**Mobile robot for moving wafer carriers**

**Who and why**
- Chip plants with no overhead transport still move 300 mm wafer carriers by hand. We offer a wheeled robot with a six-axis arm that carries them between ports.
- Automation integrators sell, install and service it, so their technicians must exchange drives and battery with hand tools.
- About 100 a year. It is a premium product: uptime matters more than purchase price.

**Must do**
- Carry three carriers on board.
- Arm payload 12 kg, tool included. A full carrier weighs up to 9 kg.
- Set a carrier on a port 900 mm high, with its centre 1.0 m out from the vehicle's side.
- Drive at 1.2 m/s, and over ramps of 5%.
- Run 8 hours on a charge, and recharge unattended.

**Limits**
- Vehicle with carriers aboard: at most 1,200 mm long and 720 mm wide.
- At most 250 kg without carriers, for raised floors.

**Must fit**
- Pods 350 mm deep and 416 mm wide, with the top flange about 330 mm above the seat. Two places must also take shipping boxes 475 mm wide.
- Carrier top flange to SEMI E47.1: 142 mm square, neck up to 116 mm, 15 mm free underneath.
- Carrier seats to SEMI E57: three 12 mm pins, two 230 mm apart and the third 200 mm behind.
- Tool face ISO 9409-1-50-4-M6.

**Environment and safety**
- Cleanroom, ISO class 6, wiped down daily. Nothing on the arm may snag or shed.
- People share the aisles: ISO 3691-4 and ISO 10218-1. A power failure must not drop a carrier, and a trapped person must be freed without tools.

**Our shop**
- We build robots, with our own machining and assembly.
- Steel moulds are affordable only for hand-sized pieces.
- A small crew assembles, so units must be tested before they are joined.

The designer's answer:

## What a carrier one metre away asks for

The vehicle comes out 642 mm wide over its bumpers, so a carrier 1.0 m from its side is 1,321 mm from the arm's first axis. The carrier's centre lies 495 mm beyond the wrist's J4 axis: 92 to the tool face and 403 along the fork. With links of 690 and 550 mm the elbow stays well bent there.

At full stretch (690 + 550 + 495 = 1,735 mm) the carrier loads J2 with 9.3 × 9.81 × 1.735 = 158 N m. Arm and fork add an estimated 163 N m, 321 in all. At the port it is 121 + 0.67 × 163 ≈ 230 N m.

## Three carriers in 1,200 × 720

| Choice | Taken | Rejected, and why |
|---|---|---|
| Seats | Two stacked in front, one behind | One row: 3 × 350 + a 220 tower = 1,270 mm. Two abreast: 700 mm plus a gap, so they would stand over the bumpers, unguarded |
| Arm | On a central tower | At one end: the farthest carrier is about 640 mm away, against about 300 for every seat here |
| Grip | Passive fork under the flange | Powered gripper: 3 kg is left for it, and it must hold when power fails |
| Wheels | Two driven, four casters | Four omnidirectional wheels: twice the drives, and many small rollers in a cleanroom |
| Arm cables | Through hollow joints | Outside: they snag and shed |

The low seat is shifted 82 mm toward the open side. That leaves room for a closed column, which carries the high shelf. The high seat is shifted 88 mm the other way, partly over the column. A pod clears the tower by 6.5 to 8.5 mm and the niche wall by 12. Shipping boxes go on the two upper seats.

## Wheels that follow a ramp, under an arm that needs firm ground

At the foot of a 5% ramp the middle of the vehicle stands 0.05 × 385 / 2 = 9.6 mm too high for rigid wheels. Each drive wheel therefore slides 12 mm up and down on two posts. Two springs press it down: 2 × 32 mm × 7 N/mm ≈ 450 N, and about 280 N at full droop. Climbing with three full carriers takes 239 × 9.81 × 0.05 = 117 N plus rolling drag. The drives give 2 × 15 / 0.08 = 375 N, and at a friction of 0.5 the tyres grip with 2 × 280 × 0.5 = 280 N even at full droop.

Those springs are a danger when the arm works. About the nearest caster line, 211 mm from the middle, the weight holds 221 × 9.81 × 0.211 = 457 N m. At full stretch 321 of it is used, and the far spring pair pushes up with 450 × 0.461 = 207 N m: the far side would lift. A spring-applied rod clamp locks each slide whenever the wheel brake is on. The margin is then 457 / 230 = 2.0 at the port, and 457 / 321 = 1.4 at full stretch.

## Joints in three sizes

Each joint is a cartridge: strain wave gear, frameless motor, crossed roller bearing, brake, two encoders and drive board. It is run in on the bench before it enters its shell.

| Axis | Load, N m | Motor × ratio × 0.75 | Gear, lasting / peak | Brake |
|---|---|---|---|---|
| J1 | 80, at 0.25 g | 288 | 280 / 450 | 504 |
| J2 | 230 at the port, 321 stretched | 288 | 280 / 450 | 504 |
| J3 | 125 at the port, 161 with forearm level | 143 | 140 / 200 | 230 |
| J4 | 58 | 64 | 64 / 105 | 100 |
| J5, J6 | under 20, fork level | 64 | 64 / 105 | 100 |

J1's bearing takes J2's moment as tilt on a 108 mm roller circle; its supplier must confirm the rating. The upper arm tube, 110 × 3 mm, sees 450 N m / 26,300 mm³ = 17 MPa at J2's peak. J1's cast shell is the stressed piece, at an estimated 113 MPa. A356 as cast yields near 85, so the castings need T6. That yields near 165 but endures only about 60 in the long run: fatigue has to be worked out, and the wall thickened if need be.

Links join by a spigot, a clocking pin and radial screws, whose heads a rubber band covers.

## A fork in a 15 mm gap

Blade, pad and lips are 9 mm high together, which leaves 3 mm above and below. The 124 mm slot leaves 4 mm on each side of the widest neck. A tooth on each pad enters the flange's side notch, and lips stand before and behind the flange, so the carrier can't slide off when power fails. A brake that stops it on the way up can still toss it: at 0.14 m/s by 0.14² / (2 × 9.81) = 1.0 mm, and above that the 2.5 mm lips slope, so it can ride over them. A stop on a level path tips it, and lifts the flange's far edge up to twice as far. The controller therefore moves no part of a carrier on the fork faster than 0.08 m/s, which gives 2 × 0.08² / (2 × 9.81) = 0.7 mm, and the base stands still meanwhile. That costs time: 12.5 s for each metre. What the arm's springing and the delay of its brakes add is to be tested. At the adapter about 41.5 N m goes into two pairs of pins 25 mm apart: 830 N a pin.

## Making about a hundred

| Pieces | Material | Process |
|---|---|---|
| Joint shells, elbow | Aluminium A356, T6 | Sand cast, milled |
| Output flanges, gear cases, tool flange | Aluminium 7075-T6 | Turned, drilled |
| Motor housings, foot, tube fittings | Aluminium 6061-T6 | Turned |
| Rotor shafts; cable tubes | 42CrMo4; C45 | Turned, hardened, ground |
| Link tubes | Aluminium 6061-T6 | Sawn, drilled |
| Joint caps | ABS | Injection moulded |
| Cable guides, junction cover | PA12 | Powder printed |
| Fork, fork channel | Stainless 304 | Laser, bent |
| Covers over the fork's leads | Acetal | Milled |
| Chassis plate | Steel S235 | Laser, drilled |
| Deck, shelves, roof | Aluminium 6061-T6 | Laser, drilled |
| Frame posts | Aluminium 6063-T6 | Sawn, tapped |
| Skins, doors, panels | Aluminium 5052-H32 | Laser, bent |
| Skirts | ABS, 3 mm | Vacuum formed, 1.5° draft |

The caps are hand-sized, so steel moulds are allowed. The skirts are not, and vacuum forming needs only one simple hollow tool for both ends. Drawn tube scatters in bore and sawn ends aren't true, so the links are bonded in a jig that sets length and parallel axes.

Battery, wheel drives, casters, scanners, clamps, gears, motors and controllers are bought.

## Power, wires and people

A 48 V, 50 Ah pack lies low in the base. Sprung pads underneath meet the dock. Two 6 mm² wires and a four-core lead run from board to board as far as J3; beyond it the power wires are 1.5 mm², behind a 15 A fuse. Printed guides tie them at every board, so twist doesn't reach its terminals. Fans blow into the tower, and the air leaves downward under the skirt.

Scanners at both ends and sensors at the sides bring a monitored standstill. A stop button or bumper cuts the drive power, and every brake closes. A knob and a held button then free one chosen joint in short steps.

## Building and servicing it

The chassis comes first: casters, battery, wheel units, bumpers, scanners, skirts and deck. The cabinet follows upward, then the arm outward from its foot. Harness ends, gaskets and caps follow, then the fork, and last the covers over its leads. Doors lift off after a quarter turn. A joint cartridge is exchanged whole, once its neighbouring link is off.

## Check against the brief

- **Three carriers, boxes on two seats:** the seats are there. The arm's path to each, above all into the low niche, is to be tested.
- **12 kg payload:** met by estimate at the port, with 2.7 kg of fork and 9.3 kg on its pads; missed with the forearm level (J3, below). Up to 1.5 m, J2's load has to be worked out: the carrier alone takes 137 of its 280 N m. The rating of J1's bearing and the stress in its shell are to be confirmed.
- **Port at 1.0 m:** met by estimate; J2 and J3 stay within lasting torque.
- **1.2 m/s:** met, 16.9 rad/s × 0.08 m = 1.35 m/s.
- **5% ramp:** met in travel, 9.6 of 12 mm. Grip is to be tested.
- **8 hours:** missed once the pack has worn. 2,400 Wh / 300 W = 8.0 h, only with a new pack run flat and if the mean draw is as estimated. To be tested; it has no reserve. A worn pack will fall short, so a larger one must go in, sized by the measured draw and the wear its maker states. At 23 kg for 50 Ah, each 10 Ah more adds about 4.6 kg.
- **Unattended charging:** provided, to be tested with the dock.
- **Size:** met, 1,054 mm long and 348 + 336 = 684 wide, from the isolator's handle to the stop button on the far side. Boxes aboard stand 4.5 mm out past the bumpers, and the handle and stop button farther, so the bumpers must come out or the side sensors be shown to guard them. That the folded arm keeps within the limits while driving is to be tested.
- **250 kg:** met by estimate, about 221 kg even with two empty carriers. To be weighed with the larger pack and the second battery.
- **Standard interfaces:** met in size: 9 of 15 mm under the flange, three 12 mm pins at 230 and 200, four M6 on a 50 mm circle. But the camera's plug stands out of the tool face's centre recess, so any other tool needs room for it or must do without it.
- **Power failure, freeing a person:** every joint's brake holds more than its load. Sudden stops with a carrier, and the release, are to be tested. A key may be missing when someone is trapped, so a knob chooses the joint. With the main battery dead, freeing a person is missed: a small second battery must then feed this release and that of the wheels' brakes. Its size, and how it is switched in and kept charged, have to be worked out.
- **Nothing that snags or sheds:** no cable runs outside the arm. Two short leads on the fork would lie open, so a smooth cover is screwed over each; together they take 0.03 of the 12 − 9 − 2.7 = 0.3 kg left. Only where the camera's lead leaves the adapter do 6 mm of it lie uncovered, under the adapter's rim. Shedding is to be tested.
- **ISO class 6, ISO 3691-4, ISO 10218-1:** to be tested. So is the daily wipe, on ABS and rubber above all.
- **Service with hand tools:** met for the joints. A wheel drive can't yet come out alone: it needs 56 mm inward and meets the chassis plate after 25. The plate's opening must grow, or a way out for the whole wheel unit be worked out. A battery change means removing the front skirt, scanner and battery stop, and levelling the scanner again.
- **Uptime:** not shown; the life of the gears and the twisting harness has to be worked out.
- **Cost:** not costed.

One more weakness stays open. With a carrier and the forearm level, J3 works above its lasting torque, 161 N m against 140, and 0.25 g on top makes 201, past its peak of 200. The controller must avoid fast moves in that pose, and it keeps loaded reach to 1.5 m. At 0.08 m/s J3 also stays in that pose longer, so the heat in its motor is to be tested. Before release J3 needs a larger gear and motor, or the controller must bar that pose with a carrier.

Not yet in the model that follows:
- **Second battery, for freeing a person:** it holds up the robot's release.
- **Larger pack:** holds it up too, as the base must make room.
- **T6 for the castings:** the model names A356 alone.
- **Still to be chosen:** J3's larger gear and motor or its barred pose, a wheel drive's way out, and the guard for what stands out past the bumpers.

design.py (build123d, millimetres) builds the pieces and their assembly, and ends with product, the parts list, where each made piece names the folder of its shop programs. Its other words: bodies: what moves as one, the first standing still; joins: how the copies of a body hold; joints: a tree, each at 0 in the pose drawn; stops: copies that meet at the end of a range; couples: gears, screws, belts and cables; rolls: how it runs on the floor; springs: their two ends; cables: drawn only; order: each copy with the way it comes from, and how far; show: about six seconds of the product at work; along: threaded on before the wire is fixed; carries: the load of its use; yearly: how many are made in a year; spec: the ratings, loads, sizes and flows of such a product; drives: what moves each axis; tools: tool points with their payload. Part 1 of 5:

FILE: design.py
"""Cleanroom mobile manipulator: a wheeled base, a cabinet with three carrier seats, and a six-axis arm with a fork."""

import math
from dataclasses import dataclass
from functools import cache
from itertools import count

from build123d import *


# ---- Fits and fasteners
PRESS, SLIP, BOND, EASY = 0.01, 0.02, 0.03, 0.04  # on the radius: interference, pilot clearance, glue line, clearance in a milled bore
LEAD = 0.5  # lead-in chamfer
PITCH = {2.5: 0.45, 3: 0.5, 4: 0.7, 5: 0.8, 6: 1, 8: 1.25, 10: 1.5, 12: 1}
CLEARANCE = {3: 3.4, 4: 4.5, 5: 5.5, 6: 6.6, 8: 9, 10: 11}
CAP_HEAD = {3: 5.5, 4: 7, 5: 8.5, 6: 10, 8: 13, 10: 16}
KEY = {3: (2.5, 2), 4: (3, 2.5), 5: (4, 3), 6: (5, 4), 8: (6, 5), 10: (8, 6)}  # cap head, flat or button head
SUNK = 0.2  # countersunk heads lie this far under the face
CLINCH_HOLE = 5.4
PANEL_THREAD, PANEL_HOLE = 22, 22.5  # IEC 60947-5-1 buttons and lamps
LATCH_FLATS = 20.2  # the cut-out of a quarter-turn latch
DOWEL, CLOCK_PIN, SET_SCREW = 6, (4, 10), (3, 5)

# ---- Arm
SEAM = 1  # between a shell and the next link
UPPER_ARM, FOREARM = 690, 550
TURN, RAISE, FOLD, YAW = 7.5, 14, 92.5, -3
CAP_SLOPE, CAP_WALL, CAP_EDGE, CAP_TAPER = 25, 2.5, 5, 3
CAP_SCREWS = ((180, 4.8), (72, 6.5), (-72, 6.5))  # angles from the branch, distance in from the skin
CAP_BOSS, CAP_BOSS_DEPTH, CAP_GRIP, CAP_DRAFT = 4.5, 11, 3, 0.6
GASKET, GASKET_GAP = (2, 1.5), 1  # a foam strip under each cap's wall; the screw bosses stand on the shell and set its squeeze
BAND_THICK, BAND_SUNK, BAND_STRETCH = 2, 1.2, 0.5
BLEND = 4  # between a shell and its branch
# The inside of the joints follows catalogue sizes
BALL_WIDTH, SEAL_WIDTH, SEAL_SQUEEZE, END_TURNS = 7, 4, 0.25, 3.5
BEARING_SHIM = 0.6  # picked for 0.02 of end play: the front bearing takes the gear's thrust forward, the rear one its 280 N rearward
PILOT = 1.5  # length of the spigots between the reducer's rings
CORD, GROOVE = 1, (1.35, 0.8)  # the O-rings between them; width and depth of their grooves
SEAL_AT, BALL_AT, STATOR_AT = 2, 7.5, 15  # behind the motor housing's face
TUBE_SEAL_AT, TUBE_STEP = -5.5, 0.3  # the inner seal, from the wave generator's face; the shoulder under the output's code ring
TUBE_WALL, TUBE_GRIND, LINER = 1.5, 0.05, (0.4, 0.5, 0.05)  # the steel cable tube, what grinding takes off it; wall, flange and interference of its PTFE liner
DUST_SEAL, DUST_RIB = (4, 3), (0.5, 1)  # height and width of the lip seal behind each output flange, and of the rib that keeps it in its groove
REAR_PILOT, REAR_PLATE = 2, 7.5
BACK_FACE = (0.4, 4)  # depth and width of the run-out behind a shell's inner flange
RING_WIDTH, READER_THICK, BOARD_THICK, BOARD_SPACER, STUD = 5, 2, 1.6, 8, 6
POST_ANGLE, REAR_SCREWS, BRAKE_SCREWS = 60, 30, 90  # degrees from the branch
MOTOR_LEAD, TUBE_LEAD, BRAKE_LEAD, ENCODER_LEAD = 165, 205, 240, 272
BOARD_TURN = MOTOR_LEAD - 135  # on a drive board the motor's lead comes up at the -x end of the half bridges
SIGNAL_LEAD, SIGNAL_IN, SIGNAL_RUN = 1.6, 2.5, 5  # the brake's and the encoder's leads: diameter, in from the board's rim, run to the socket
BRAKE_SOCKET, ENCODER_SOCKET = (4.2, 7.7, 3.4), (4.2, 8, 2.9)  # Molex PicoBlade with 2 poles, JST SH with 6
# The harness goes from board to board; its lugs and plugs pass the narrowest liner, 11.2, one by one
CONTROL_LEAD, CONTROL_SOCKET = 2.4, (8, 9.8, 2)  # four cores of AWG 26; Molex Pico-Lock 1.5 with 4 poles, mated: its plug is 9 x 2
TERMINAL, TERMINAL_PINS, TERMINAL_Y, WRIST_TERMINAL = (7, 6), (2.5, 1.5), 10, (0, -24)  # M3 board terminals: side, height; half pitch and hole of their four pins
FRAME_BAR, FRAME_LEVEL, FRAME_TOP, TIE_POST, TIE = 4, 2.5, 5, 2.5, (2.5, 1)  # the cable guide's frame over each board; a cable tie's width and thickness
TIE_Z = (-1.8, -9.5)  # lower edge of the tie over the tube's mouth and of that toward the branch, from the board's top
TIE_WAIST = TIE[0] + 0.2


@dataclass(frozen=True)
class Bus:
    """One size of the harness's two power wires, which end in crimped ring lugs; the control lead lies between them."""

    name: str
    wire: float  # diameter
    lug: tuple  # width, stud to end, barrel, thickness

    apart = property(lambda b: (b.wire + CONTROL_LEAD) / 2)  # a power wire from the control lead
    half = property(lambda b: b.wire + CONTROL_LEAD / 2)  # of the three abreast
    back = property(lambda b: b.wire / 2 + 0.2)  # the face of the post that they are tied to


TRUNK, BRANCH = Bus("Trunk", 3.6, (7.2, 12, 5.6, 1)), Bus("Wrist", 2.4, (5.5, 9.7, 3.4, 0.8))  # 6 and 1.5 mm2; JIS C 2805 lugs 5.5-S3 and 1.25-3


@dataclass(frozen=True)
class Joint:
    """One size of joint. Its frame has z from the output face to the cap, and x toward the branch. Round sizes are radii."""

    size: int
    r: float  # shell
    wall: float
    out: float  # output face to the branch's axis
    branch: float  # axis to the branch's face
    top: float  # output face to the top of the cap
    band: float  # width of the band, and length of the spigot under it
    radial: tuple  # screws: thread, length, count
    web: float  # output flange
    tube: float  # cable tube
    hub_screws: tuple  # thread, length, count, circle
    roller: tuple  # crossed roller bearing: outside, race, width, floor of the inner ring
    flex: tuple  # flexspline: outside, length, boss
    spline: float  # width of the circular spline
    ring_screws: tuple  # thread, length, count, circle; as many mount screws lie between them
    body: float  # motor housing
    flange: float  # its flange's thickness
    ledge: float  # thickness of the shell's inner flange
    mount_length: float
    stator: tuple  # outside, bore, stack
    shaft: float
    seal: float
    tube_seal: float
    brake: tuple  # outside, length, screw circle, screw length
    posts: float  # circle of the boards' spacers
    board: tuple  # outside, centre hole, flat
    bridge: tuple  # on the board: pitch of the half bridges, their y, the hole for a motor pin
    buses: tuple  # toward the cable tube, toward the branch
    terminal_x: float
    ratio: int
    torque: tuple  # at the joint: the reducer's limits for lasting and for repeated peak torque
    speed: int
    motor: tuple  # watts, lasting torque, amps at that torque
    lead: tuple  # the motor's three wires together: diameter, distance from the axis
    holding: float  # the brake's torque at the motor
    grams: tuple  # roller bearing, reducer, motor, brake

    bore = property(lambda j: j.r - j.wall)
    flat = property(lambda j: j.shaft - 1 + 2 * PRESS)  # the rotor shaft's driving flats
    neck = property(lambda j: j.r - 1)  # the branch
    socket = property(lambda j: j.bore - 3.5)
    spigot_bore = property(lambda j: j.socket - j.radial[0] - 3)
    rim_z = property(lambda j: j.out + j.r + 3 - j.r * math.tan(math.radians(CAP_SLOPE)))
    hub_pilot = property(lambda j: j.tube + 2)
    gear_pilot = property(lambda j: j.roller[1] + 2)
    hub_seat = property(lambda j: j.flex_z + j.flex[2] - j.hub_screws[1])  # the hub screws fill the flexspline's threads
    lead_hole = property(lambda j: j.lead[0] + 1.5)
    flex_z = property(lambda j: j.web + j.roller[3])  # the cup reaches into the bearing
    case_z = property(lambda j: j.flex_z + j.roller[2])
    motor_z = property(lambda j: j.flex_z + j.flex[1])
    spline_z = property(lambda j: j.motor_z - j.spline)
    ledge_z = property(lambda j: j.motor_z + j.flange)
    ball = property(lambda j: j.shaft + 6)  # ISO 15 series 68
    motor_length = property(lambda j: STATOR_AT + j.stator[2] + 2 * END_TURNS + 1 + REAR_PILOT)
    rear_z = property(lambda j: j.motor_z + j.motor_length)
    brake_z = property(lambda j: j.rear_z + REAR_PLATE)
    rear_screws = property(lambda j: j.body - 3)
    spacer = property(lambda j: j.brake[1] + RING_WIDTH + 2)
    reader_z = property(lambda j: j.brake_z + j.spacer)
    board_z = property(lambda j: j.reader_z + READER_THICK + BOARD_SPACER)
    tube_end = property(lambda j: j.reader_z + READER_THICK + RING_WIDTH + 1)
    control_x = property(lambda j: (j.board[1] + 11.5, j.board[2] - 3))  # mouths of the control sockets toward the tube and toward the branch
    riser = property(lambda j: j.body + 1.5 + j.buses[1].wire / 2)  # where the harness goes down to the branch
    # Plus and minus; the elbow has a third, the wrist's plus behind its fuse
    terminals = property(lambda j: [(j.terminal_x, -TERMINAL_Y), (j.terminal_x, TERMINAL_Y)] + [WRIST_TERMINAL] * (j.buses[0] != j.buses[1]))
    signal_x = property(lambda j: j.board[0] - SIGNAL_IN - SIGNAL_RUN)  # mouth of the brake's and the encoder's socket
    phases = property(lambda j: [(k * j.bridge[0], j.bridge[1]) for k in (-1, 0, 1)])  # the motor's pins on the board
    motor_socket = property(lambda j: (2 * j.bridge[0] + j.bridge[2] + 3, j.bridge[2] + 3, j.lead[0] + 3))
    peak_amps = property(lambda j: math.ceil(j.motor[2] * j.torque[1] / (j.ratio * GEAR_YIELD * j.motor[1])))


# Long-cup reducers. Motor torque x ratio x GEAR_YIELD gives 288, 143 and 64 N m; the brakes hold 504, 230 and 100 N m
GEAR_YIELD = 0.75
LARGE = Joint(
    size=32, r=76, wall=5, out=88, branch=89, top=176, band=11, radial=(4, 12, 20), web=8, tube=14,
    hub_screws=(8, 25, 10, 23), roller=(69, 54, 20, 7), flex=(40.5, 44, 8), spline=12, ring_screws=(5, 55, 10, 64),
    body=58, flange=12, ledge=9, mount_length=20, stator=(52, 32, 30), shaft=20, seal=23.5, tube_seal=17.5,
    brake=(40, 18, 36, 16), posts=49, board=(55, 15, 50), bridge=(12, 34, 2.4), buses=(TRUNK, TRUNK), terminal_x=37, ratio=120, torque=(280, 450), speed=150,
    motor=(1000, 3.2, 21), lead=(6.7, 44), holding=4.2, grams=(1750, 1400, 1250, 520))
MEDIUM = Joint(
    size=25, r=59, wall=5, out=89, branch=73, top=165, band=11, radial=(4, 12, 16), web=7, tube=11,
    hub_screws=(6, 20, 10, 18), roller=(53, 41, 16, 5.5), flex=(31.5, 37, 6), spline=10, ring_screws=(4, 45, 10, 49),
    body=44.5, flange=9, ledge=8, mount_length=16, stator=(38, 24, 28), shaft=15, seal=18.5, tube_seal=14,
    brake=(32, 18, 28, 16), posts=40, board=(43.5, 12, 38), bridge=(10.5, 28, 2), buses=(BRANCH, TRUNK), terminal_x=24, ratio=100, torque=(140, 200), speed=210,
    motor=(700, 1.9, 15), lead=(5.3, 31), holding=2.3, grams=(780, 640, 620, 320))
SMALL = Joint(
    size=20, r=44.5, wall=4, out=66, branch=58, top=141, band=9, radial=(3, 10, 16), web=5, tube=7.5,
    hub_screws=(5, 16, 8, 13.5), roller=(40, 30.5, 12, 4), flex=(25, 33, 5), spline=8, ring_screws=(3, 40, 10, 37),
    body=33.5, flange=8, ledge=6, mount_length=12, stator=(28, 17.5, 18), shaft=10, seal=13, tube_seal=10.5,
    brake=(25, 13, 21, 12), posts=30, board=(33, 9, 29.5), bridge=(8.5, 21, 1.6), buses=(BRANCH, BRANCH), terminal_x=19, ratio=100, torque=(64, 105), speed=240,
    motor=(350, 0.85, 7.5), lead=(4.2, 22), holding=1, grams=(320, 290, 245, 140))
SIZES = (LARGE, MEDIUM, SMALL)

FOOT_R, FOOT_HEIGHT, FOOT_FLANGE, FOOT_BOLTS, FOOT_POCKET = 95, 60, 14, 85, 15
UPPER_TUBE, FORE_TUBE = (55, 3), (88.9 / 2, 2.5)  # radius, wall; the forearm is 3 inch pipe
ROOT_COLLAR, END_COLLAR, FORE_COLLAR, SLEEVE, SLEEVE_GAP = 20, 4, 3, 30, 0.15
CROSS_PIN_AT, CROSS_PIN_HOLE, TUBE_GAP = SLEEVE / 2, 4.3, 1
UPPER_TUBE_LENGTH = UPPER_ARM - LARGE.branch - ROOT_COLLAR - MEDIUM.branch - END_COLLAR
ELBOW_OFFSET, ELBOW_FACE, ELBOW_CROOK, ELBOW_WALL = 58, 73, 3, 5
FORE_TUBE_LENGTH = FOREARM - ELBOW_FACE - SMALL.branch - 2 * FORE_COLLAR
TOOL_LENGTH, TOOL_PILOT, TOOL_RECESS, TOOL_CIRCLE = 25, (31.5, 6.5), (15.75, 6.2), 25  # ISO 9409-1-50-4-M6
TOOL_MARK = (-60, 14, 4)  # the zero mark in the flange's side: angle, distance from its back, diameter
# A sealed socket closes the arm. The camera's angled plug lies in a slot in the fork adapter's back, and its lead comes out underneath
TOOL_SOCKET, TOOL_MINUS = (12, 8), 1.5  # thread, length; its minus wire of 0.5 mm2
TOOL_PLUG, TOOL_LEAD, PLUG_Y, PLUG_ROOM = (9, 24), 3.5, 5, 0.3

# ---- Fork. Its frame has y forward from the tool face, and z up from the J6 axis
ADAPTER_R, ADAPTER_BACK, ADAPTER_LUG, ADAPTER_FRONT, ADAPTER_BORE = 42, -3, 8, 14, 10
CHANNEL_THICK, CHANNEL_FLOOR, CHANNEL_START, CHANNEL_END = 3, -51, -6, 148
CHEEK = ((CHANNEL_START, -12), (22, -12), (60, -33), (CHANNEL_END, -38))
# Two coiled pins in each cheek take the carrier's moment in shear: 830 N each at rest, 2 kN when J4's brake stops it. The screw between them only closes the joint
CHEEK_PINS, CHEEK_PIN = (-18, -43), (5, 14)
CHEEK_SCREW, SHIM = sum(CHEEK_PINS) / 2, (6, 12, 0.5)  # the shims are picked to fill the gap that the bent channel leaves
CHANNEL_HALF = ADAPTER_R + SHIM[2] + CHANNEL_THICK
FORK_THICK, FORK_HALF, FORK_TAIL = 5, 66, 92
FORK_FLOOR = CHANNEL_FLOOR - CHANNEL_THICK
RIB = ((150, -28), (215, -25), (305, -36))
FORK_SCREWS = [(x, y) for x in (-28, 28) for y in (104, 136)]
# SEMI E47.1 top flange: 142 square, notches to 65.3 from its middle, a neck of 116 at most
CARRIER_Y, CARRIER_FLANGE, CARRIER_NECK, WIDEST_NECK = 403, (142, 142, 8), (88, 100), 116
BOX_NECK, POD_NECK = 18, 28
# Blade, pad and lips are 9 high together, which leaves 3 above and 3 below in the free 15, and 4 on each side of the widest neck
PAD, PAD_SCREWS, PAD_X, NECK_ROOM = (16, 168, 1.5), (-78, 78), 70, 4
TOOTH_R, TOOTH_HEIGHT, TOOTH_LEAD = 3, 2.5, 1.5  # in the flange's side notch; a lip as high stands before and behind the flange, and takes a screw
LIP_Y, PAD_TOP = CARRIER_FLANGE[1] / 2 + 1, PAD[2] + TOOTH_HEIGHT
FORK_GAP, TINE_OUTSIDE, FORK_TIP = WIDEST_NECK / 2 + NECK_ROOM, PAD_X + PAD[0] / 2 + 1, CARRIER_Y + PAD[1] / 2 + 10
WRIST_CAMERA, WRIST_CAMERA_Y, FORK_SENSOR_Y = (40, 44, 24), 110, 318
# A milled cover lies over each of the fork's two leads: the camera's in the channel, and the fork sensor's on the blade
SENSOR_LEAD, LEAD_ROOM, COVER_ROOF, COVER_GAP = (15, 2), 0.3, 1.3, 0.3  # x and diameter; space round a lead; thickness over it; gap at a cover's ends
CAMERA_COVER_SCREWS, SENSOR_COVER_SCREWS = [(7.5, 26), (7.5, 76)], [(22.5, 156), (22.5, 228), (22.5, 296)]

# ---- Base. The front is -x
FLOOR_GAP, LEDGE_Z, SKIRT_TOP, SKIRT_START, SKIRT_WALL, SKIRT_DRAFT = 32, 175, 231, 187, 3, 1.5
HALF_WIDTH, LEDGE_EDGE = 310, 6
SKIRT_CORNER, SKIRT_NOSE = (488, 120), (524, 1200)  # x, radius
RECESS_START, RECESS_CORNER, RECESS_NOSE = 250, (424, 283, 90), (450, 1200)
BUMPER_Z, BUMPER_HEIGHT, BUMPER_THICK = 25, 33, 11
SKIRT_RIM = BUMPER_Z + BUMPER_HEIGHT + 0.5  # the skirt ends over the bumper's rail
SKIRT_SCREW_Z, SKIRT_SCREW_X = 72, (215, 310)
LIGHT_Z, LIGHT_HEIGHT, LIGHT_FROM = 136, 23, (362, 215)
BUTTON_X, BUTTON_Z = 335, 206
SCANNER_X, SCANNER_HEAD, SCANNER_WINDOW = 467, 66, (192, 219)  # the head stands through a slot in the ledge
LEDGE_SLOT = (SCANNER_HEAD / 2 + 1.5, 45, 9)  # half width, reach behind the axis, corner; it is open to the rear, so the skirt comes off and the scanner stays
SCANNER, SCANNER_Z, SCANNER_BODY = (80, 95), 135, 36  # a safety scanner's side and height; its body hangs under the ledge
# The chassis
CHASSIS, CHASSIS_Z, CHASSIS_THICK = (974, 590, 135), 100, 10
CHASSIS_TOP = CHASSIS_Z + CHASSIS_THICK
WHEEL_R, WHEEL_WIDTH, WHEEL_Y, WHEEL_BOLTS = 80, 44, 250, 24
DRIVE_R, DRIVE_LENGTH, DRIVE_PILOT, DRIVE_BOLTS, DRIVE_NOSE = 52, 125, 38, 45, 50
CARRIER_FACE, CARRIER_THICK, CARRIER_HALF, GUIDE_X, GUIDE_LENGTH, TRAVEL = 190, 25, 58, 95, 50, 12  # the foot of a 5% ramp takes 9.6 of the travel
GUIDE_Y, GUIDE_R, GUIDE_HEAD, BUSH_R = CARRIER_FACE + CARRIER_THICK / 2, 6, 8, 8
SPRING_WIRE, SPRING_OUTER, SPRING_COILS, SPRING_FREE = 3, 25, 11, 92  # 450 N on a wheel, and 280 at full droop
# A clamp locks each wheel's slide whenever its brake is on, so that the arm works on a rigid base
ROD_CLAMP, CLAMP_ROD, CLAMP_SCREWS, ROD_STUD = (110, 60, 44), (6, 62), (40, 18), 12
CASTER_X, CASTER_Y, CASTER_R, CASTER_TRAIL, CASTER_BOLTS, CASTER_PLATE = 385, 236, 37.5, 25, (30, 27), 4
BATTERY, BATTERY_X, STRAP_X, STRAP_FOOT, STRAP_PLAY = (270, 400, 108), -250, (-320, -160), 26, 0.6
BATTERY_STOP, STOP_SCREWS = (30, 100, 30), [(20, -35), (20, 35)]  # the battery is charged at the dock; a worn one slides out forward, once skirt, scanner and stop are off
BRACKET_THICK, BRACKET_WIDTH = 4, 40
SKIRT_FOOT, BUMPER_LEAD, CHASSIS_HOLE = 284, (-241, -220), 25
# Each bumper is stuck on a steel rail, and five gussets take its blows to the chassis
RAIL_THICK, GUSSET_THICK, GUSSET_LEG, GUSSET_ARM, GUSSET_SCREWS, GUSSET_X, GUSSET_Y = 5, 20, 24, (64, 25), (34, 54), 262, 168
# Each scanner is bolted to the chassis between two angles, whose upright slots let its plane be levelled by 5 degrees each way
SCANNER_SCREWS, SCANNER_SCREW_Z, SCANNER_SLOT, SCANNER_ANGLE, SCANNER_FEET, SCANNER_FOOT_Y = (-18, 18), 150, 4, (56, 32, 54), (-11, 11), 23
SIDE_PANEL_SCREWS = [(x, HALF_WIDTH - 22) for x in (-40, 40)]
TRIM_LENGTH = 2 * (SKIRT_START - 5)
TRIM = ((-1.5, -2), (3.6, -2), (3.6, 4), (2.05, 4), (2.05, 0), (-0.05, 0), (-0.05, 3), (-1.5, 3))
GUIDE_Z = CHASSIS_TOP + TRAVEL  # underside of a wheel carrier's ears

# ---- Cabinet
HALF_LENGTH, CORNER, TOWER = 470, 120, 110
SHEET, BEND, FLANGE, WALL_FLANGE = 2, 2, 22, 44
PLATE, ROOF_THICK, THIN_PLATE = 15, 20, 6
DECK_TOP, PLINTH_TOP, SHELF_TOP, ROOF_TOP = 247, 320, 755, 1170
DECK_Z, SHELF_Z, ROOF_Z = DECK_TOP - PLATE, SHELF_TOP - PLATE, ROOF_TOP - ROOF_THICK
DECK_INSET, NICHE_Y, SHELF_Y, SHELF_CORNER = 5, 138, -120, 100
JOINT_GAP = 0.5
LOCK_X, SIDE_SENSOR_Z, SIDE_SENSOR = 202, 283, (52, 17)
LOCK_Z = (DECK_TOP + SHELF_Z) / 2
STOP_Z, FILTER_Z, ISOLATOR_Z, FILTER, FILTER_CUT, FILTER_SCREWS = 1083, 936, 815, 152, 125, 69
SEAT, SEAT_GAP, SEAT_FEET, SEAT_SENSOR, SEAT_LEAD = (280, 370, 25), 6, [(x, y) for x in (-81, 125) for y in (-139, 139)], (-88, -40), 16
SENSOR_SCREWS, SENSOR_HOLE, ISOLATOR_SCREWS = (-9, 9), 10, 24
SERVICE_PARTS = {"Release button": -60, "Service socket": -20, "Joint selector": 20, "Joint release": 60}  # across the service panel
CHARGING_SOCKET_Z = 780  # under the middle of that row
SEAT_PINS = ((106, 115), (106, -115), (-94, 0))  # SEMI E57
PIN_R, PIN_HEIGHT, PIN_BASE, PIN_SCREWS = 6, 13, (19, 3), 13
# Every seat takes a SEMI E47.1 pod, with 6.5 or more between its door and the tower and 12 between its handles and the niche's wall.
# The wider shipping box goes on the two upper seats
SEATS = {"low": (-310, -82, PLINTH_TOP, 0), "high": (-308, 88, SHELF_TOP, 0), "rear": (310, -88, SHELF_TOP, 180)}
SEAT_TOP = SEAT_GAP + THIN_PLATE
SHELF_LEAD = (SEATS["high"][0] + SEAT_SENSOR[0], 180)  # the high seat's sensor lead goes down behind the niche
POD, POD_BODY, POD_RISE = (350, 416, 292), 340, 9  # the pod on the high seat: sizes over door and handles, width of its shell, its floor above the seat plate
POD_X = SEAT_PINS[0][0] - 80  # the wafers' centre
POD_DOOR = POD_X + 165.5
JUNCTION, JUNCTION_Y, ROOF_CAMERA, ROOF_CAMERA_Y, BEACON_Y = (160, 62, 50), -131, (180, 36, 34), 186, 255
POST, POST_WALL, POST_CORE, POST_BORE = 40, 2.5, 7, 6.8
DOOR_POST_Y = HALF_WIDTH - SHEET - POST / 2
BASE_POSTS = [(s * x, t * y) for x, y in ((190, 255), (CASTER_X, 230)) for s in (-1, 1) for t in (-1, 1)]
CABINET_POSTS = [(x, s * DOOR_POST_Y) for x in (-85, 85, 150) for s in (-1, 1)]
NICHE_POSTS = [(-443, NICHE_Y + 30), (-140, 215), (-340, 245)]
HINGE_POST, DOOR_PINS = (HALF_LENGTH - POST / 2, 0), (-180, 180)
PLINTH_POSTS, PLINTH_BLOCKS, BLOCK_SCREWS = [(-330, -235), (-330, 30)], [(-135, -246), (-135, 30)], 14
TOWER_POSTS = [(x, y) for x in (-85, 85) for y in (-240, 240)]
SIDE_FLANGE, SIDE_SCREWS, END_FLANGE, END_SCREWS = 190, (-150, 150), 70, (-40, 40)  # half lengths, places
SCREW_IN = 14  # from a skin's face to the screws in its flange
WALL_SCREWS, WALL_SCREW_IN, PLINTH_SCREW = (340, 660), 34, 280
BACKPLATE_X, BACKPLATE_HALF, BACKPLATE_LEAD, BACKPLATE_HOLE = 135, 250, 490, 60
DOOR_HALF, LOCK_GRIP, CAM_THICK = (SHELF_Z - DECK_TOP) / 2 - 1, SHEET + POST, 3
DOOR_FOOT, FOOT_PINS, DOOR_HOLE = 50, (-20, 20), DOWEL + 0.8  # a tower door stands on two pins, and leans out before it lifts off
DECK_WINDOWS = ((-65, -165, 65, 165), (185, -215, 375, 215), (-340, -205, -140, 0), (-410, 150, -190, 205))
CONTROLS = {  # width, height, depth; y, z on the backplate
    "Arm controller": ((240, 140, 90), (-110, 640)), "Navigation computer": ((170, 120, 60), (135, 640)),
    "Safety controller": ((130, 100, 90), (-160, 480)), "Network switch": ((130, 90, 45), (150, 480)),
    "Contactor": ((50, 70, 60), (-50, 345), (-150, 345), (40, 345)), "Fuse block": ((90, 70, 40), (150, 345))}
BASE_UNITS = {  # length, width, height; x, y on the chassis
    "Wheel driver": ((150, 110, 42), (250, -120)), "Converter": ((150, 90, 45), (250, 125)),
    "Brake resistor": ((150, 40, 25), (250, 10)), "Fuse holder": ((50, 40, 40), (-38, 0)), "Minus bar": ((70, 30, 25), (75, 0))}
CHARGER, CHARGER_X, LUG = (90, 110, 78), 400, 8  # the pads hang at 16: a dock's plate of 20 passes under the bumper and presses them in by 4
CHARGER_SCREWS = [(CHARGER_X - 30, -40), (CHARGER_X - 30, 40)]
SPRING_FITTED = DECK_Z - GUIDE_Z - GUIDE_LENGTH


# ---- Sketches and holes that many pieces share
def section(*corners):
    """Half section of a turned piece, from corners (r, z); a third number chamfers the corner."""
    spots = [Vector(c[0], 0, c[1]) for c in corners]
    points = []
    for k, (corner, spot) in enumerate(zip(corners, spots)):
        neighbours = (spots[k - 1], spots[(k + 1) % len(spots)])
        points += [spot + (n - spot).normalized() * corner[2] for n in neighbours] if len(corner) > 2 else [spot]
    return Face(Wire.make_polygon(points))


def ring(inside, outside, z0, z1, edge=0):
    """Half section of a plain ring, with its edges broken."""
    broken = (edge,) if edge else ()
    inner = broken if inside else ()
    return section((inside, z0, *inner), (outside, z0, *broken), (outside, z1, *broken), (inside, z1, *inner))


def outline(*corners, plane=Plane.XY):
    """Face from corners (x, y); a third number rounds the corner."""
    spots = [Vector(c[0], c[1]) for c in corners]
    ends, edges = [], []
    for k, (corner, spot) in enumerate(zip(corners, spots)):
        a, b = (spots[k - 1] - spot).normalized(), (spots[(k + 1) % len(spots)] - spot).normalized()
        radius = corner[2] if len(corner) > 2 else 0
        half = math.radians(a.get_angle(b)) / 2
        ends.append((spot + a * radius / math.tan(half), spot + b * radius / math.tan(half)))
        if radius:
            crown = spot + (a + b).normalized() * (radius / math.sin(half) - radius)
            edges.append(Edge.make_three_point_arc(ends[-1][0], crown, ends[-1][1]))
    edges += [Edge.make_line(p[1], q[0]) for p, q in zip(ends, ends[1:] + ends[:1]) if (p[1] - q[0]).length > 1e-6]
    face = Face(Wire(edges))
    return plane * (face if face.normal_at().Z > 0 else -face)


def oblong(x0, y0, x1, y1, radius=0, plane=Plane.XY):
    return outline((x0, y0, radius), (x1, y0, radius), (x1, y1, radius), (x0, y1, radius), plane=plane)


def strip(thick, *corners, plane=Plane.XY):
    """Section of a bent sheet that lies left of the line through corners; a third number is the bend's inner radius."""
    spots = [Vector(c[0], c[1]) for c in corners]
    ways = [(b - a).normalized() for a, b in zip(spots, spots[1:])]
    near, far = [], []
    for k, (corner, spot) in enumerate(zip(corners, spots)):
        a, b = ways[max(k - 1, 0)], ways[min(k, len(ways) - 1)]
        across = Vector(-(a + b).Y, (a + b).X) * (thick / (1 + a.dot(b)))
        inner, left = (corner[2] if len(corner) > 2 else 0), a.cross(b).Z > 0
        near.append((spot.X, spot.Y, inner and inner + thick * left))
        far.append((spot.X + across.X, spot.Y + across.Y, inner and inner + thick * (not left)))
    return outline(*near, *far[::-1], plane=plane)


@dataclass(frozen=True)
class Bore:
    """A hole that runs down -z from its place. kind: drilled, tapped or reamed; seat: counterbore (d, depth)."""

    d: float
    depth: float
    kind: str = "drilled"
    blind: bool = False
    sink: float = 0
    seat: tuple = ()

    drill = property(lambda h: round((h.d - PITCH[h.d]) * 10 + 0.01) / 10 if h.kind == "tapped" else h.d)
    drilled = property(lambda h: h.depth + (2.5 * PITCH[h.d] if h.kind == "tapped" and h.blind else 0))


def clear(thread, depth):
    return Bore(CLEARANCE[thread], depth)


def countersunk(thread, depth):
    return Bore(CLEARANCE[thread], depth, sink=2.24 * thread + 2 * SUNK)


def counterbored(thread, depth, seat):
    return Bore(CLEARANCE[thread], depth, seat=(CAP_HEAD[thread] + 0.5, seat))


def tapped(thread, depth, blind=False):
    return Bore(thread, depth, "tapped", blind)


def reamed(d, depth):
    return Bore(d, depth, "reamed", sink=d + 2 * LEAD)


def pin_seat(depth):
    return Bore(CLOCK_PIN[0] - 2 * PRESS, depth, "reamed")


hole_table = []  # (hole, place) of all that was bored since it was last emptied; the machine programs are made from it


def bore(hole, places, above=0):
    """Cuts the hole at each place out of the piece that is being built."""
    r, mouth = hole.d / 2, max(hole.d, hole.sink, *hole.seat[:1]) / 2
    corners = [(0, above), (mouth + above * bool(hole.sink), above)]
    if hole.sink:
        corners += [(r, r - mouth)]
    if hole.seat:
        corners += [(mouth, -hole.seat[1]), (r, -hole.seat[1])]
    corners += [(r, -hole.depth)]
    if hole.drilled > hole.depth:
        corners += [(hole.drill / 2, -hole.depth), (hole.drill / 2, -hole.drilled)]
    corners += [(0, -hole.drilled - 0.3 * hole.drill * hole.blind)]
    cutter = Solid.revolve(section(*corners), 360, Axis.Z)
    add([place * cutter for place in places], mode=Mode.SUBTRACT)
    hole_table.extend((hole, place) for place in places)


UNDER = Rot(180, 0, 0)  # a hole or screw that comes from below


def circle(radius, number, z=0, start=0, under=False):
    return [Rot(0, 0, start + 360 * k / number) * Pos(radius, 0, z) * (UNDER if under else Pos()) for k in range(number)]


def spots(points, z=0, under=False):
    return [Pos(x, y, z) * (UNDER if under else Pos()) for x, y in points]


def grid(x, y):
    return [(s * x, t * y) for s in (-1, 1) for t in (-1, 1)]


def half_turns():
    return [Rot(0, 0, 0), Rot(0, 0, 180)]


def facing(origin, z, x=None):
    return Location(Plane(origin, x_dir=x, z_dir=z))


def way(place, local=Vector(0, 0, 1)):
    return (place * Pos(local)).position - place.position


# ---- Standard parts
@cache
def make_cap_screw(d, length):
    head, tip = CAP_HEAD[d] / 2, min(0.12 * d, 0.6)
    with BuildPart() as screw:
        revolve(section((0, -length), (d / 2, -length, tip), (d / 2, 0), (head, 0), (head, d, d / 10), (0, d)), Axis.Z)
        with BuildSketch(Plane.XY.offset(d)):
            RegularPolygon(KEY[d][0] / 2, 6, major_radius=False)
        extrude(amount=-0.55 * d, mode=Mode.SUBTRACT)
    return screw.part


@cache
def make_flat_screw(d, length):
    with BuildPart() as screw:
        revolve(section((0, -length), (d / 2, -length, d / 10), (d / 2, -0.62 * d), (1.12 * d, 0), (0, 0)), Axis.Z)
        with BuildSketch():
            RegularPolygon(KEY[d][1] / 2, 6, major_radius=False)
        extrude(amount=-0.44 * d, mode=Mode.SUBTRACT)
    return screw.part


@cache
def make_button_screw(d, length):
    with BuildPart() as screw:
        revolve(section((0, -length), (d / 2, -length, 0.12 * d), (d / 2, 0), (0.95 * d, 0), (0.95 * d, 0.1 * d),
                        (0.75 * d, 0.35 * d), (0.4 * d, 0.55 * d), (0, 0.55 * d)), Axis.Z)
        with BuildSketch(Plane.XY.offset(0.55 * d)):
            RegularPolygon(KEY[d][1] / 2, 6, major_radius=False)
        extrude(amount=-0.33 * d, mode=Mode.SUBTRACT)
    return screw.part


@cache
def make_set_screw(d, length):
    with BuildPart() as screw:
        revolve(ring(0, d / 2, -length, 0, d / 10), Axis.Z)
        with BuildSketch():
            RegularPolygon(d / 4, 6, major_radius=False)
        extrude(amount=-0.6 * d, mode=Mode.SUBTRACT)
    return screw.part


@cache
def make_o_ring(inside):
    with BuildPart() as seal:
        Torus(inside + CORD / 2, CORD / 2)
    return seal.part


@cache
def make_dowel(d, length):
    with BuildPart() as pin:
        revolve(ring(0, d / 2, 0, length, d / 10), Axis.Z)
    return pin.part


@cache
def make_lock_nut():
    """ISO 7040 M5."""
    with BuildPart() as nut:
        with BuildSketch():
            RegularPolygon(4, 6, major_radius=False)
        extrude(amount=4.7)
        revolve(section((0, 4.7), (3.75, 4.7), (3.2, 6.2), (0, 6.2)), Axis.Z)
        revolve(ring(0, 2.5, 0, 6.2), Axis.Z, mode=Mode.SUBTRACT)
    return nut.part


@cache
def make_clinch_nut():
    with BuildPart() as nut:
        revolve(section((2, -0.9), (CLINCH_HOLE / 2, -0.9), (CLINCH_HOLE / 2, 0), (3.95, 0), (3.95, 2), (2, 2)), Axis.Z)
    return nut.part


@cache
def make_panel_nut():
    with BuildPart() as nut:
        with BuildSketch():
            RegularPolygon(13.5, 6, major_radius=False)
            Circle(PANEL_THREAD / 2, mode=Mode.SUBTRACT)
        extrude(amount=5)
    return nut.part


@cache
def make_hex_spacer(length):
    with BuildPart() as spacer:
        with BuildSketch():
            RegularPolygon(2.75, 6, major_radius=False, rotation=30)
        extrude(amount=length)
        revolve(ring(0, 1.5, -STUD, 0), Axis.Z)
        revolve(ring(0, 1.5, length - STUD, length), Axis.Z, mode=Mode.SUBTRACT)
    return spacer.part


# ---- The coupling between links: a spigot in a socket, a pin that clocks it in a slot, radial screws, and a band over their heads
def radial_places(j, radius):
    """Round a socket whose face is z = 0 and which opens toward +z."""
    return [place * Rot(0, 90, 0) for place in circle(radius, j.radial[2], -j.band / 2, 180 / j.radial[2])]


def clock_place(j, radius):
    return Pos(radius, 0, -j.band / 2) * Rot(0, 90, 0)


def clock_slot(j):
    """Half the width of the pin's slot in a socket, and its depth."""
    return CLOCK_PIN[0] / 2 + SLIP, j.band / 2 + CLOCK_PIN[0] / 2 + 0.5


def cut_socket(j, place):
    seat, depth = j.neck - BAND_SUNK, j.band + 1
    rebate = section((seat, -j.band), (j.r + 1, -j.band), (j.r + 1, 1), (seat, 1))
    mouth = section((0, 1), (j.socket + LEAD + 1, 1), (j.socket, -LEAD), (j.socket, -depth), (0, -depth))
    add([place * Solid.revolve(cut, 360, Axis.Z) for cut in (rebate, mouth)], mode=Mode.SUBTRACT)
    half, deep = clock_slot(j)
    extrude(oblong(j.socket - 1, -half, j.r, half, plane=Plane(place).offset(-deep)), deep + 1, dir=Plane(place).z_dir, mode=Mode.SUBTRACT)
    bore(countersunk(j.radial[0], seat - j.socket + 0.5), [place * p for p in radial_places(j, seat)], above=0.3)


def spigot(j, z):
    """Corners of the spigot's section, from inside to its shoulder at z."""
    tip = z - j.band - 0.5
    return (j.spigot_bore, tip, LEAD), (j.socket - EASY, tip, LEAD), (j.socket - EASY, z)


def tap_spigot(j, z):
    bore(tapped(j.radial[0], j.socket - j.spigot_bore + 0.5), [Pos(0, 0, z) * p for p in radial_places(j, j.socket)], above=0.3)
    bore(pin_seat(j.socket - j.spigot_bore + 0.5), [Pos(0, 0, z) * clock_place(j, j.socket)], above=0.3)


def band_bore(j):
    return j.neck - BAND_SUNK - BAND_STRETCH


@cache
def make_band(j):
    with BuildPart() as band:
        revolve(ring(band_bore(j), band_bore(j) + BAND_THICK, -j.band, 0), Axis.Z)
    return band.part


# ---- Shells and caps
def branch_place(j):
    return facing((j.branch, 0, j.out), (1, 0, 0), (0, 0, 1))


def rim_plane(j):
    slope = math.radians(CAP_SLOPE)
    return Plane((0, 0, j.rim_z), x_dir=(math.cos(slope), 0, math.sin(slope)), z_dir=(-math.sin(slope), 0, math.cos(slope)))


def cap_screw_places(j):
    """On the rim, with x outward. The screw in the cap's tall side leans out square to the rim; the other two stand upright."""
    places = []
    for angle, inward in CAP_SCREWS:
        x, y, _ = Vector(j.r - inward, 0).rotate(Axis.Z, angle)
        places.append(Pos(x, y, j.rim_z + x * math.tan(math.radians(CAP_SLOPE))) * Rot(0, -CAP_SLOPE * (angle == 180), angle))
    return places


def mount_places(j, z, under=False):
    return circle(j.ring_screws[3], j.ring_screws[2], z, 180 / j.ring_screws[2], under)


def mount_pin(j, z, under=False):
    return circle(j.ring_screws[3], 1, z, 90 / j.ring_screws[2], under)


@cache
def shell_outside(j, stock=0):
    """The barrel and its branch, blended; stock lengthens both for the casting."""
    with BuildPart() as body:
        with Locations((0, 0, -stock)):
            Cylinder(j.r, j.top + 2 * stock, rotation=(0, 0, 180), align=(Align.CENTER, Align.CENTER, Align.MIN))
        with BuildSketch(Plane((0, 0, j.out), x_dir=(0, 0, -1), z_dir=(1, 0, 0))):
            Circle(j.neck)
        extrude(amount=j.branch + stock)
        fillet([e for e in body.edges() if e.geom_type not in (GeomType.LINE, GeomType.CIRCLE)], BLEND)
    return body.part


@cache
def shell_room(j, stock=0):
    """The hollow of a shell; stock is what the core leaves on the faces that are machined."""
    front, back = j.ledge_z - stock, j.ledge_z + j.ledge + 0.75 * stock
    with BuildPart() as room:
        revolve(section((0, -30), (j.bore - stock, -30), (j.bore - stock, front), (j.body - stock, front), (j.body - stock, back),
                        (j.bore, back), (j.bore, j.top + 30), (0, j.top + 30)), Axis.Z)
        with BuildPart(mode=Mode.PRIVATE) as side:
            inner = -j.band - 1
            add(branch_place(j) * Solid.revolve(section((0, 30), (j.socket - stock, 30), (j.socket - stock, inner + stock), (j.bore - 2, inner - 1.5),
                                                        (j.bore - 2, -j.branch), (0, -j.branch)), 360, Axis.Z))
            revolve(ring(0, j.bore + 2.5, j.ledge_z, j.ledge_z + j.ledge), Axis.Z, mode=Mode.SUBTRACT)
            revolve(ring(0, j.bore - stock, front, back), Axis.Z, mode=Mode.SUBTRACT)
        add(side.part)
        with BuildPart(mode=Mode.PRIVATE) as bosses:
            for place in cap_screw_places(j):
                with BuildSketch(Plane(place).offset(-CAP_BOSS_DEPTH)):
                    with Locations((CAP_BOSS + 1.5, 0)):
                        SlotCenterToCenter(2 * CAP_BOSS + 3, 2 * CAP_BOSS + 1)
                extrude(amount=2 * CAP_BOSS_DEPTH)
            split(bisect_by=rim_plane(j).offset(3), keep=Keep.BOTTOM)
            revolve(ring(0, j.body + 0.8, 0, j.top), Axis.Z, mode=Mode.SUBTRACT)
        add(bosses.part, mode=Mode.SUBTRACT)
    return room.part


@cache
def make_shell(j):
    with BuildPart() as shell:
        add(shell_outside(j))
        add(shell_room(j), mode=Mode.SUBTRACT)
        split(bisect_by=rim_plane(j), keep=Keep.BOTTOM)
        revolve(section((0, 0), (j.bore + LEAD, 0), (j.bore - 1, LEAD + 1), (0, LEAD + 1)), Axis.Z, mode=Mode.SUBTRACT)
        revolve(section((0, j.ledge_z), (j.body + LEAD, j.ledge_z), (j.body - 1, j.ledge_z + LEAD + 1), (0, j.ledge_z + LEAD + 1)), Axis.Z, mode=Mode.SUBTRACT)
        revolve(ring(0, j.bore + BACK_FACE[0], j.ledge_z + j.ledge, j.ledge_z + j.ledge + BACK_FACE[1]), Axis.Z, mode=Mode.SUBTRACT)
        cut_socket(j, branch_place(j))
        bore(clear(j.ring_screws[0], j.ledge), mount_places(j, j.ledge_z, under=True))
        bore(Bore(CLOCK_PIN[0] + 3 * PRESS, j.ledge, "reamed"), mount_pin(j, j.ledge_z, under=True))
        bore(tapped(3, 7, blind=True), [place * Pos(0, 0, 0.8) for place in cap_screw_places(j)])
    return shell.part


def rim_ellipse(r):
    """A barrel of this radius, as the sloping rim cuts it."""
    return Face(Wire(Edge.make_ellipse(r / math.cos(math.radians(CAP_SLOPE)), r)))


def cap_body(j, inset):
    with BuildPart() as body:
        with BuildSketch(rim_plane(j)):
            add(rim_ellipse(j.r - inset))
        with BuildSketch(Plane.XY.offset(j.top - inset)):
            with Locations((CAP_TAPER - 1, 0)):
                Circle(j.r - inset - CAP_TAPER)
        loft(ruled=True)
        fillet(body.edges().sort_by(Axis.Z)[-1], CAP_EDGE - inset)
    return body.part


def cap_room(j):
    """The hollow of a cap, round its three screw bosses."""
    inside, half = cap_body(j, CAP_WALL), CAP_BOSS
    with BuildPart() as room:
        add(inside)
        for place, (angle, _) in zip(cap_screw_places(j), CAP_SCREWS):
            under = Plane(Pos((place * Pos(0, 0, CAP_GRIP + 2)).position) * Rot(0, 0, angle)).offset(-10)
            foot = outline((12, -half - 1), (-half, 0.2 - half, half - 0.5), (-half, half - 0.2, half - 0.5), (12, half + 1), plane=under)
            extrude(foot, 100, dir=under.z_dir, taper=-CAP_DRAFT, mode=Mode.SUBTRACT)
    return room.part


def cap_wells(j):
    """For the screws' heads: a notch in the tall side, and two wells in the top with their holes."""
    hole, head, deep = CLEARANCE[3] / 2, CAP_HEAD[3] / 2 + 0.2, 50
    leaning_screw, *upright = cap_screw_places(j)
    notch = outline((deep, -head - 3), (-head, -head, head - 0.3), (-head, head, head - 0.3), (deep, head + 3), plane=Plane(leaning_screw).offset(CAP_GRIP))
    well = section((0, -2), (hole, -2), (hole + 0.1, CAP_GRIP), (head, CAP_GRIP), (head + deep * math.tan(math.radians(CAP_DRAFT)), deep), (0, deep))
    return [Solid.extrude(notch, Plane(leaning_screw).z_dir * deep), *[place * Solid.revolve(well, 360, Axis.Z) for place in upright]]


def cap_parting(j):
    """The underside of the cap's wall."""
    return rim_plane(j).offset(GASKET_GAP)


def cap_feet(j):
    """Round the bosses, which reach down inside the gasket to the shell."""
    with BuildPart() as feet:
        for plane, inset in ((rim_plane(j), 0.9), (cap_parting(j), 0.3)):
            with BuildSketch(plane):
                add(rim_ellipse(j.r - CAP_WALL - inset))
        loft(ruled=True)
    return feet.part


@cache
def make_cap(j):
    outside, room, feet = cap_body(j, 0), cap_room(j), cap_feet(j)
    with BuildPart() as cap:
        add(outside)
        split(bisect_by=cap_parting(j))
        add(feet)
        add([room, *cap_wells(j)], mode=Mode.SUBTRACT)
        bore(clear(3, CAP_GRIP), [cap_screw_places(j)[0] * Pos(0, 0, CAP_GRIP)])
    return cap.part


@cache
def make_cap_gasket(j):
    width, thick = GASKET
    with BuildPart() as gasket:
        with BuildSketch(rim_plane(j)):
            add(rim_ellipse(j.r - 0.3))
            add(rim_ellipse(j.r - 0.3 - width), mode=Mode.SUBTRACT)
        extrude(amount=thick / math.cos(math.radians(CAP_SLOPE)), dir=(0, 0, 1))
    return gasket.part


# ---- The joint cartridge
def hub_places(j, z, under=True):
    return circle(j.hub_screws[3], j.hub_screws[2], z, under=under)


def ring_places(j, z, under=True):
    return circle(j.ring_screws[3], j.ring_screws[2], z, under=under)


def dust_groove(j):
    """Floor, rib, from and to of the dust seal's groove."""
    floor, end = j.bore - DUST_SEAL[0], j.web - DUST_RIB[1]
    return floor, floor + DUST_RIB[0], end - DUST_SEAL[1], end


@cache
def make_output_flange(j):
    collar, pilot, seat = j.bore - 0.5, j.hub_pilot - SLIP, j.tube - 0.5
    nose, (floor, rib, shoulder, end) = tube_track(j)[1], dust_groove(j)
    with BuildPart() as flange:
        revolve(section(*spigot(j, -SEAM), (collar, -SEAM), (collar, shoulder, 0.3), (floor, shoulder), (floor, end), (rib, end), (rib, j.web, LEAD),
                        (pilot, j.web), (pilot, nose, 0.3), (seat, nose, 0.3), (seat, j.hub_seat, LEAD), (j.spigot_bore, j.hub_seat)), Axis.Z)
        bore(clear(j.hub_screws[0], j.web - j.hub_seat), hub_places(j, j.hub_seat))
        tap_spigot(j, -SEAM)
    return flange.part


@cache
def make_dust_seal(j):
    """z = 0 is the shoulder that it sits against. It is stretched over the flange's rib into the groove, and its lip wipes the shell's bore."""
    (height, width), lip = DUST_SEAL, j.bore + SEAL_SQUEEZE
    seat, body = j.bore - height - SEAL_SQUEEZE, j.bore - 2
    with BuildPart() as seal:
        revolve(section((seat, 0), (j.bore - 1, 0), (lip, 1.2), (j.bore - 0.6, width - 0.5), (j.bore - 1.3, width - 0.5), (j.bore - 1.7, 1), (body, 1),
                        (body, width), (seat, width)), Axis.Z)
    return seal.part


def tube_track(j):
    """Radius, from and to of the cable tube's ground length, on which the inner seal and the support ring run."""
    return j.tube - TUBE_GRIND, j.web + j.roller[3] / 2 - 0.2, j.tube_end - RING_WIDTH


@cache
def make_cable_tube(j, stock=0):
    """stock is left on the track for grinding."""
    seat, inside, tail = j.tube - 0.5 - BOND, j.tube - TUBE_WALL, j.tube - TUBE_STEP
    track, front, back = tube_track(j)
    with BuildPart() as tube:
        revolve(section((inside, -1, 0.3), (seat, -1, 0.3), (seat, front), (track + stock, front), (track + stock, back), (tail, back), (tail, j.tube_end, 0.3),
                        (inside, j.tube_end, 0.3)), Axis.Z)
    return tube.part


@cache
def make_tube_liner(j):
    """It stands out of both mouths of the cable tube, so that no wire touches metal."""
    (wall, flange, tight), end = LINER, j.tube_end
    outside = j.tube - TUBE_WALL + tight
    with BuildPart() as liner:
        revolve(section((outside - wall, -2.5), (outside, -2.5), (outside, end), (j.tube - TUBE_STEP, end), (j.tube - TUBE_STEP, end + flange),
                        (outside - wall, end + flange, 0.4)), Axis.Z)
    return liner.part


def race(r, z, depth):
    return (r, z - depth), (r + depth, z), (r, z + depth)


def groove(j, z, way):
    """Corners of an O-ring's groove in the face at z, from the inside outward; way points into the metal."""
    r, (width, depth) = j.gear_pilot + 0.5, GROOVE
    return (r, z), (r, z + way * depth), (r + width, z + way * depth), (r + width, z)


@cache
def make_roller_inner(j):
    """z = 0 is the face of its floor that the flexspline sits on."""
    _, middle, width, floor = j.roller
    cup = j.flex[0] + 1
    with BuildPart() as inner:
        revolve(section((j.hub_pilot, -floor, 0.3), (middle, -floor, LEAD), *race(middle, width / 2, width / 6), (middle, width), (cup, width, LEAD), (cup, 0),
                        (j.hub_pilot, 0, 0.3)), Axis.Z)
        bore(clear(j.hub_screws[0], floor), hub_places(j, -floor))
    return inner.part


@cache
def make_roller_outer(j):
    outside, middle, width, _ = j.roller
    inside, pilot = middle + 0.06, j.gear_pilot - SLIP
    with BuildPart() as outer:
        revolve(section((inside, 0), *race(inside, width / 2, width / 6), (inside, width + PILOT), (pilot, width + PILOT, 0.3), (pilot, width),
                        *groove(j, width, -1), (outside, width), (outside, 0, 0.2)), Axis.Z)
        bore(clear(j.ring_screws[0], width), ring_places(j, 0))
    return outer.part


@cache
def make_flexspline(j):
    outside, length, boss = j.flex
    hub, pilot, inside = j.hub_screws[3] + j.hub_screws[0], j.hub_pilot - SLIP, j.tube + 0.5
    nose = -j.roller[3] / 2
    with BuildPart() as cup:
        revolve(section((inside, nose), (pilot, nose, 0.3), (pilot, 0), (hub, 0), (hub, 2.5), (outside, 2.5, LEAD), (outside, length), (outside - 0.8, length),
                        (outside - 0.8, 3.3), (hub, 3.3), (hub, boss), (inside, boss)), Axis.Z)
        bore(tapped(j.hub_screws[0], boss), hub_places(j, 0))
    return cup.part


@cache
def make_circular_spline(j):
    inside, pilot, outside = j.flex[0] + 0.1, j.gear_pilot - SLIP, j.roller[0]
    with BuildPart() as spline:
        revolve(section((inside, -PILOT), (pilot, -PILOT, 0.3), (pilot, 0), *groove(j, 0, 1), (outside, 0, 0.3), (outside, j.spline, 0.3),
                        *groove(j, j.spline, -1)[::-1], (pilot, j.spline), (pilot, j.spline + PILOT, 0.3), (inside, j.spline + PILOT)), Axis.Z)
        bore(clear(j.ring_screws[0], j.spline), ring_places(j, 0))
    return spline.part


def flat_in_hub(j, length, play=0):
    extrude(oblong(j.flat + play, -0.4 * j.shaft, j.shaft, 0.4 * j.shaft), length)

@cache
def make_wave_generator(j):
    """Its collar holds the seal that runs on the cable tube."""
    outside, seat, collar = j.flex[0] - 0.9, j.shaft - 0.5, j.tube_seal + 3.5
    mouth, floor = TUBE_SEAL_AT - LEAD, TUBE_SEAL_AT + SEAL_WIDTH
    with BuildPart() as cam:
        revolve(section((seat, -0.5), (j.tube + 1, -0.5), (j.tube + 1, floor), (j.tube_seal, floor), (j.tube_seal, mouth, 0.3), (collar, mouth), (collar, 0),
                        (outside, 0, LEAD), (outside, j.spline, LEAD), (outside - 6, j.spline), (outside - 7, j.spline - 2),
                        (seat + 3, j.spline - 2), (seat + 3, j.spline), (seat, j.spline, 0.2)), Axis.Z)
        flat_in_hub(j, j.spline)
    return cam.part


@cache
def make_gear_case(j):
    length = j.spline_z - j.case_z
    with BuildPart() as case:
        revolve(ring(j.gear_pilot, j.roller[0], 0, length, 0.3), Axis.Z)
        bore(clear(j.ring_screws[0], length), ring_places(j, 0))
    return case.part


@cache
def make_motor_housing(j):
    stator, lip, flange, body = j.stator[0] + BOND, j.shaft + 1.5, j.bore - 0.5, j.body - EASY
    seal_end, stack = SEAL_AT + SEAL_WIDTH, STATOR_AT + END_TURNS
    with BuildPart() as housing:
        revolve(section((j.gear_pilot, 0, 0.3), (flange, 0, LEAD), (flange, j.flange, 0.3), (body, j.flange), (body, j.motor_length, LEAD),
                        (stator, j.motor_length, LEAD), (stator, stack), (stator - 1.5, stack), (stator - 1.5, STATOR_AT - 0.5),
                        (j.ball, STATOR_AT - 0.5, LEAD), (j.ball, BALL_AT), (j.ball - 1.5, BALL_AT), (j.ball - 1.5, BALL_AT - 0.5), (lip, BALL_AT - 0.5),
                        (lip, seal_end), (j.seal, seal_end), (j.seal, SEAL_AT, LEAD), (j.gear_pilot, SEAL_AT)), Axis.Z)
        bore(tapped(j.ring_screws[0], j.flange), ring_places(j, 0) + mount_places(j, 0, under=True))
        bore(pin_seat(j.flange), mount_pin(j, 0, under=True))
        bore(tapped(3, 6.5, blind=True), circle(j.rear_screws, 3, j.motor_length, REAR_SCREWS))
    return housing.part


@cache
def make_stator(j):
    outside, inside, stack = j.stator
    with BuildPart() as stator:
        revolve(ring(inside, outside, 0, stack), Axis.Z)
        revolve(ring(inside + 0.5, outside - 2, -END_TURNS, stack + END_TURNS, 1), Axis.Z)
    return stator.part


def magnet_seat(j):
    return j.shaft + 1.5


@cache
def make_magnet_ring(j):
    with BuildPart() as rotor:
        revolve(ring(magnet_seat(j) + BOND, j.stator[1] - 0.6, 0, j.stator[2], 0.3), Axis.Z)
    return rotor.part


def shaft_seats(j):
    """Radius, from and to: the wave generator, the seal with the front bearing, the rear bearing, the brake disc."""
    journal, hub, brake = j.shaft + PRESS / 2, j.shaft - 0.5 + 2 * PRESS, j.brake_z - j.motor_z
    return (hub, -j.spline, 0), (journal, 0, BALL_AT + BALL_WIDTH), (journal, j.motor_length - REAR_PILOT, brake), (hub, brake, j.reader_z - j.motor_z - 1 - RING_WIDTH)


def shaft_flats(j):
    """From and to: under the wave generator, and under the brake disc."""
    return (-j.spline - 1, 0), (j.brake_z - j.motor_z, j.reader_z - j.motor_z - RING_WIDTH)


@cache
def turned_shaft(j, stock=0):
    """z = 0 is the motor housing's face; stock is left on the seats for grinding."""
    (hub, *_), (journal, _, front), (_, rear, brake), (_, _, last) = shaft_seats(j)
    inside, journal, hub, seat = j.tube + 0.5, journal + stock, hub + stock, magnet_seat(j)
    stack, end = STATOR_AT + END_TURNS, last + RING_WIDTH
    with BuildPart() as shaft:
        revolve(section((inside, -j.spline, 0.3), (hub, -j.spline, 0.3), (hub, 0), (journal, 0, 0.2), (journal, front), (seat, front), (seat, front + 1),
                        (seat + 1.5, front + 1), (seat + 1.5, stack), (seat, stack), (seat, rear, 0.3), (journal, rear), (journal, brake, 0.2), (hub, brake),
                        (hub, end - RING_WIDTH, 0.2), (j.shaft - 1, end - RING_WIDTH), (j.shaft - 1, end, 0.2), (inside, end, 0.2)), Axis.Z)
    return shaft.part


@cache
def make_rotor_shaft(j):
    turned = turned_shaft(j)
    with BuildPart() as shaft:
        add(turned)
        for start, end in shaft_flats(j):
            extrude(oblong(j.flat, -j.shaft, j.shaft + 1, j.shaft, plane=Plane.XY.offset(start)), end - start, mode=Mode.SUBTRACT)
    return shaft.part


@cache
def make_ball_inner(j):
    with BuildPart() as inner:
        revolve(section((j.shaft, 0), (j.shaft + 1.9, 0), *race(j.shaft + 1.9, BALL_WIDTH / 2, 1.5), (j.shaft + 1.9, BALL_WIDTH), (j.shaft, BALL_WIDTH)), Axis.Z)
    return inner.part


@cache
def make_ball_outer(j):
    with BuildPart() as outer:
        revolve(section((j.ball, 0, 0.3), (j.shaft + 1.95, 0), *race(j.shaft + 1.95, BALL_WIDTH / 2, 1.5), (j.shaft + 1.95, BALL_WIDTH),
                        (j.ball, BALL_WIDTH, 0.3)), Axis.Z)
    return outer.part


@cache
def make_shaft_seal(shaft, seat):
    outside, lip = seat + SEAL_SQUEEZE / 2, shaft - SEAL_SQUEEZE
    with BuildPart() as seal:
        revolve(section((outside, 0), (outside, SEAL_WIDTH, 0.3), (shaft + 1, SEAL_WIDTH), (lip, 1.5), (shaft + 0.2, 1), (shaft + 1, 1),
                        (shaft + 1.6, 2.8), (seat - 0.8, 2.8), (seat - 0.8, 0)), Axis.Z)
    return seal.part


@cache
def make_bearing_shim(j):
    with BuildPart() as shim:
        revolve(ring(j.ball - 2.5, j.ball - 0.1, 0, BEARING_SHIM), Axis.Z)
    return shim.part


def lead_place(j, z):
    return Rot(0, 0, MOTOR_LEAD) * Pos(j.lead[1], 0, z)


@cache
def make_rear_flange(j):
    floor, pilot = BALL_WIDTH + BEARING_SHIM - REAR_PILOT, j.stator[0] + BOND - SLIP
    with BuildPart() as flange:
        revolve(section((j.ball + SLIP / 2, -REAR_PILOT, LEAD), (pilot, -REAR_PILOT, LEAD), (pilot, 0), (j.body - 0.2, 0), (j.body - 0.2, REAR_PLATE, 0.3),
                        (j.ball - 2.5, REAR_PLATE, 0.3), (j.ball - 2.5, floor), (j.ball + SLIP / 2, floor)), Axis.Z)
        bore(clear(3, REAR_PLATE), circle(j.rear_screws, 3, REAR_PLATE, REAR_SCREWS))
        bore(tapped(3, REAR_PLATE + REAR_PILOT * (j.posts < pilot)), circle(j.posts, 3, REAR_PLATE, POST_ANGLE))
        bore(tapped(3, REAR_PLATE + REAR_PILOT), circle(j.brake[2], 3, REAR_PLATE, BRAKE_SCREWS))
        bore(Bore(j.lead_hole, REAR_PLATE + REAR_PILOT), [lead_place(j, REAR_PLATE)])
    return flange.part


@cache
def make_lead_sleeve(j):
    with BuildPart() as sleeve:
        revolve(ring(j.lead[0] / 2 + 0.1, j.lead_hole / 2 + 0.1, -REAR_PILOT, REAR_PLATE), Axis.Z)
    return sleeve.part


def brake_seat(j):
    return j.brake[3] - 5.5


@cache
def make_brake(j):
    outside, length, screws, _ = j.brake
    inside, disc = j.shaft + 3, screws - 3.5
    with BuildPart() as brake:
        revolve(section((inside, 0), (outside, 0), (outside, length, LEAD), (inside, length), (inside, 4.6), (disc, 4.6), (disc, 1.9), (inside, 1.9)), Axis.Z)
        bore(counterbored(3, length, length - brake_seat(j)), circle(screws, 3, length, BRAKE_SCREWS))
        with BuildSketch():
            with Locations(lead_place(j, 0) * Pos(3, 0)):
                SlotCenterToCenter(6, j.lead_hole)
        extrude(amount=length, mode=Mode.SUBTRACT)
    return brake.part


@cache
def make_brake_disc(j):
    """It slides on the shaft's flat, so that it finds its place between the brake's plates and lifts off with them."""
    seat, hub, disc = j.shaft - 0.5 + EASY, j.shaft + 2.5, j.brake[2] - 4
    with BuildPart() as rotor:
        revolve(section((seat, 0, 0.2), (hub, 0), (hub, 2), (disc, 2), (disc, 4.5), (hub, 4.5), (hub, 9), (seat, 9)), Axis.Z)
        flat_in_hub(j, 9, SLIP)
    return rotor.part


def code_radii(j):
    """Seat and outside of the motor's code ring, and of the output's."""
    return (j.shaft - 1, j.shaft + 5.5), (j.tube - TUBE_STEP, j.shaft + 4)
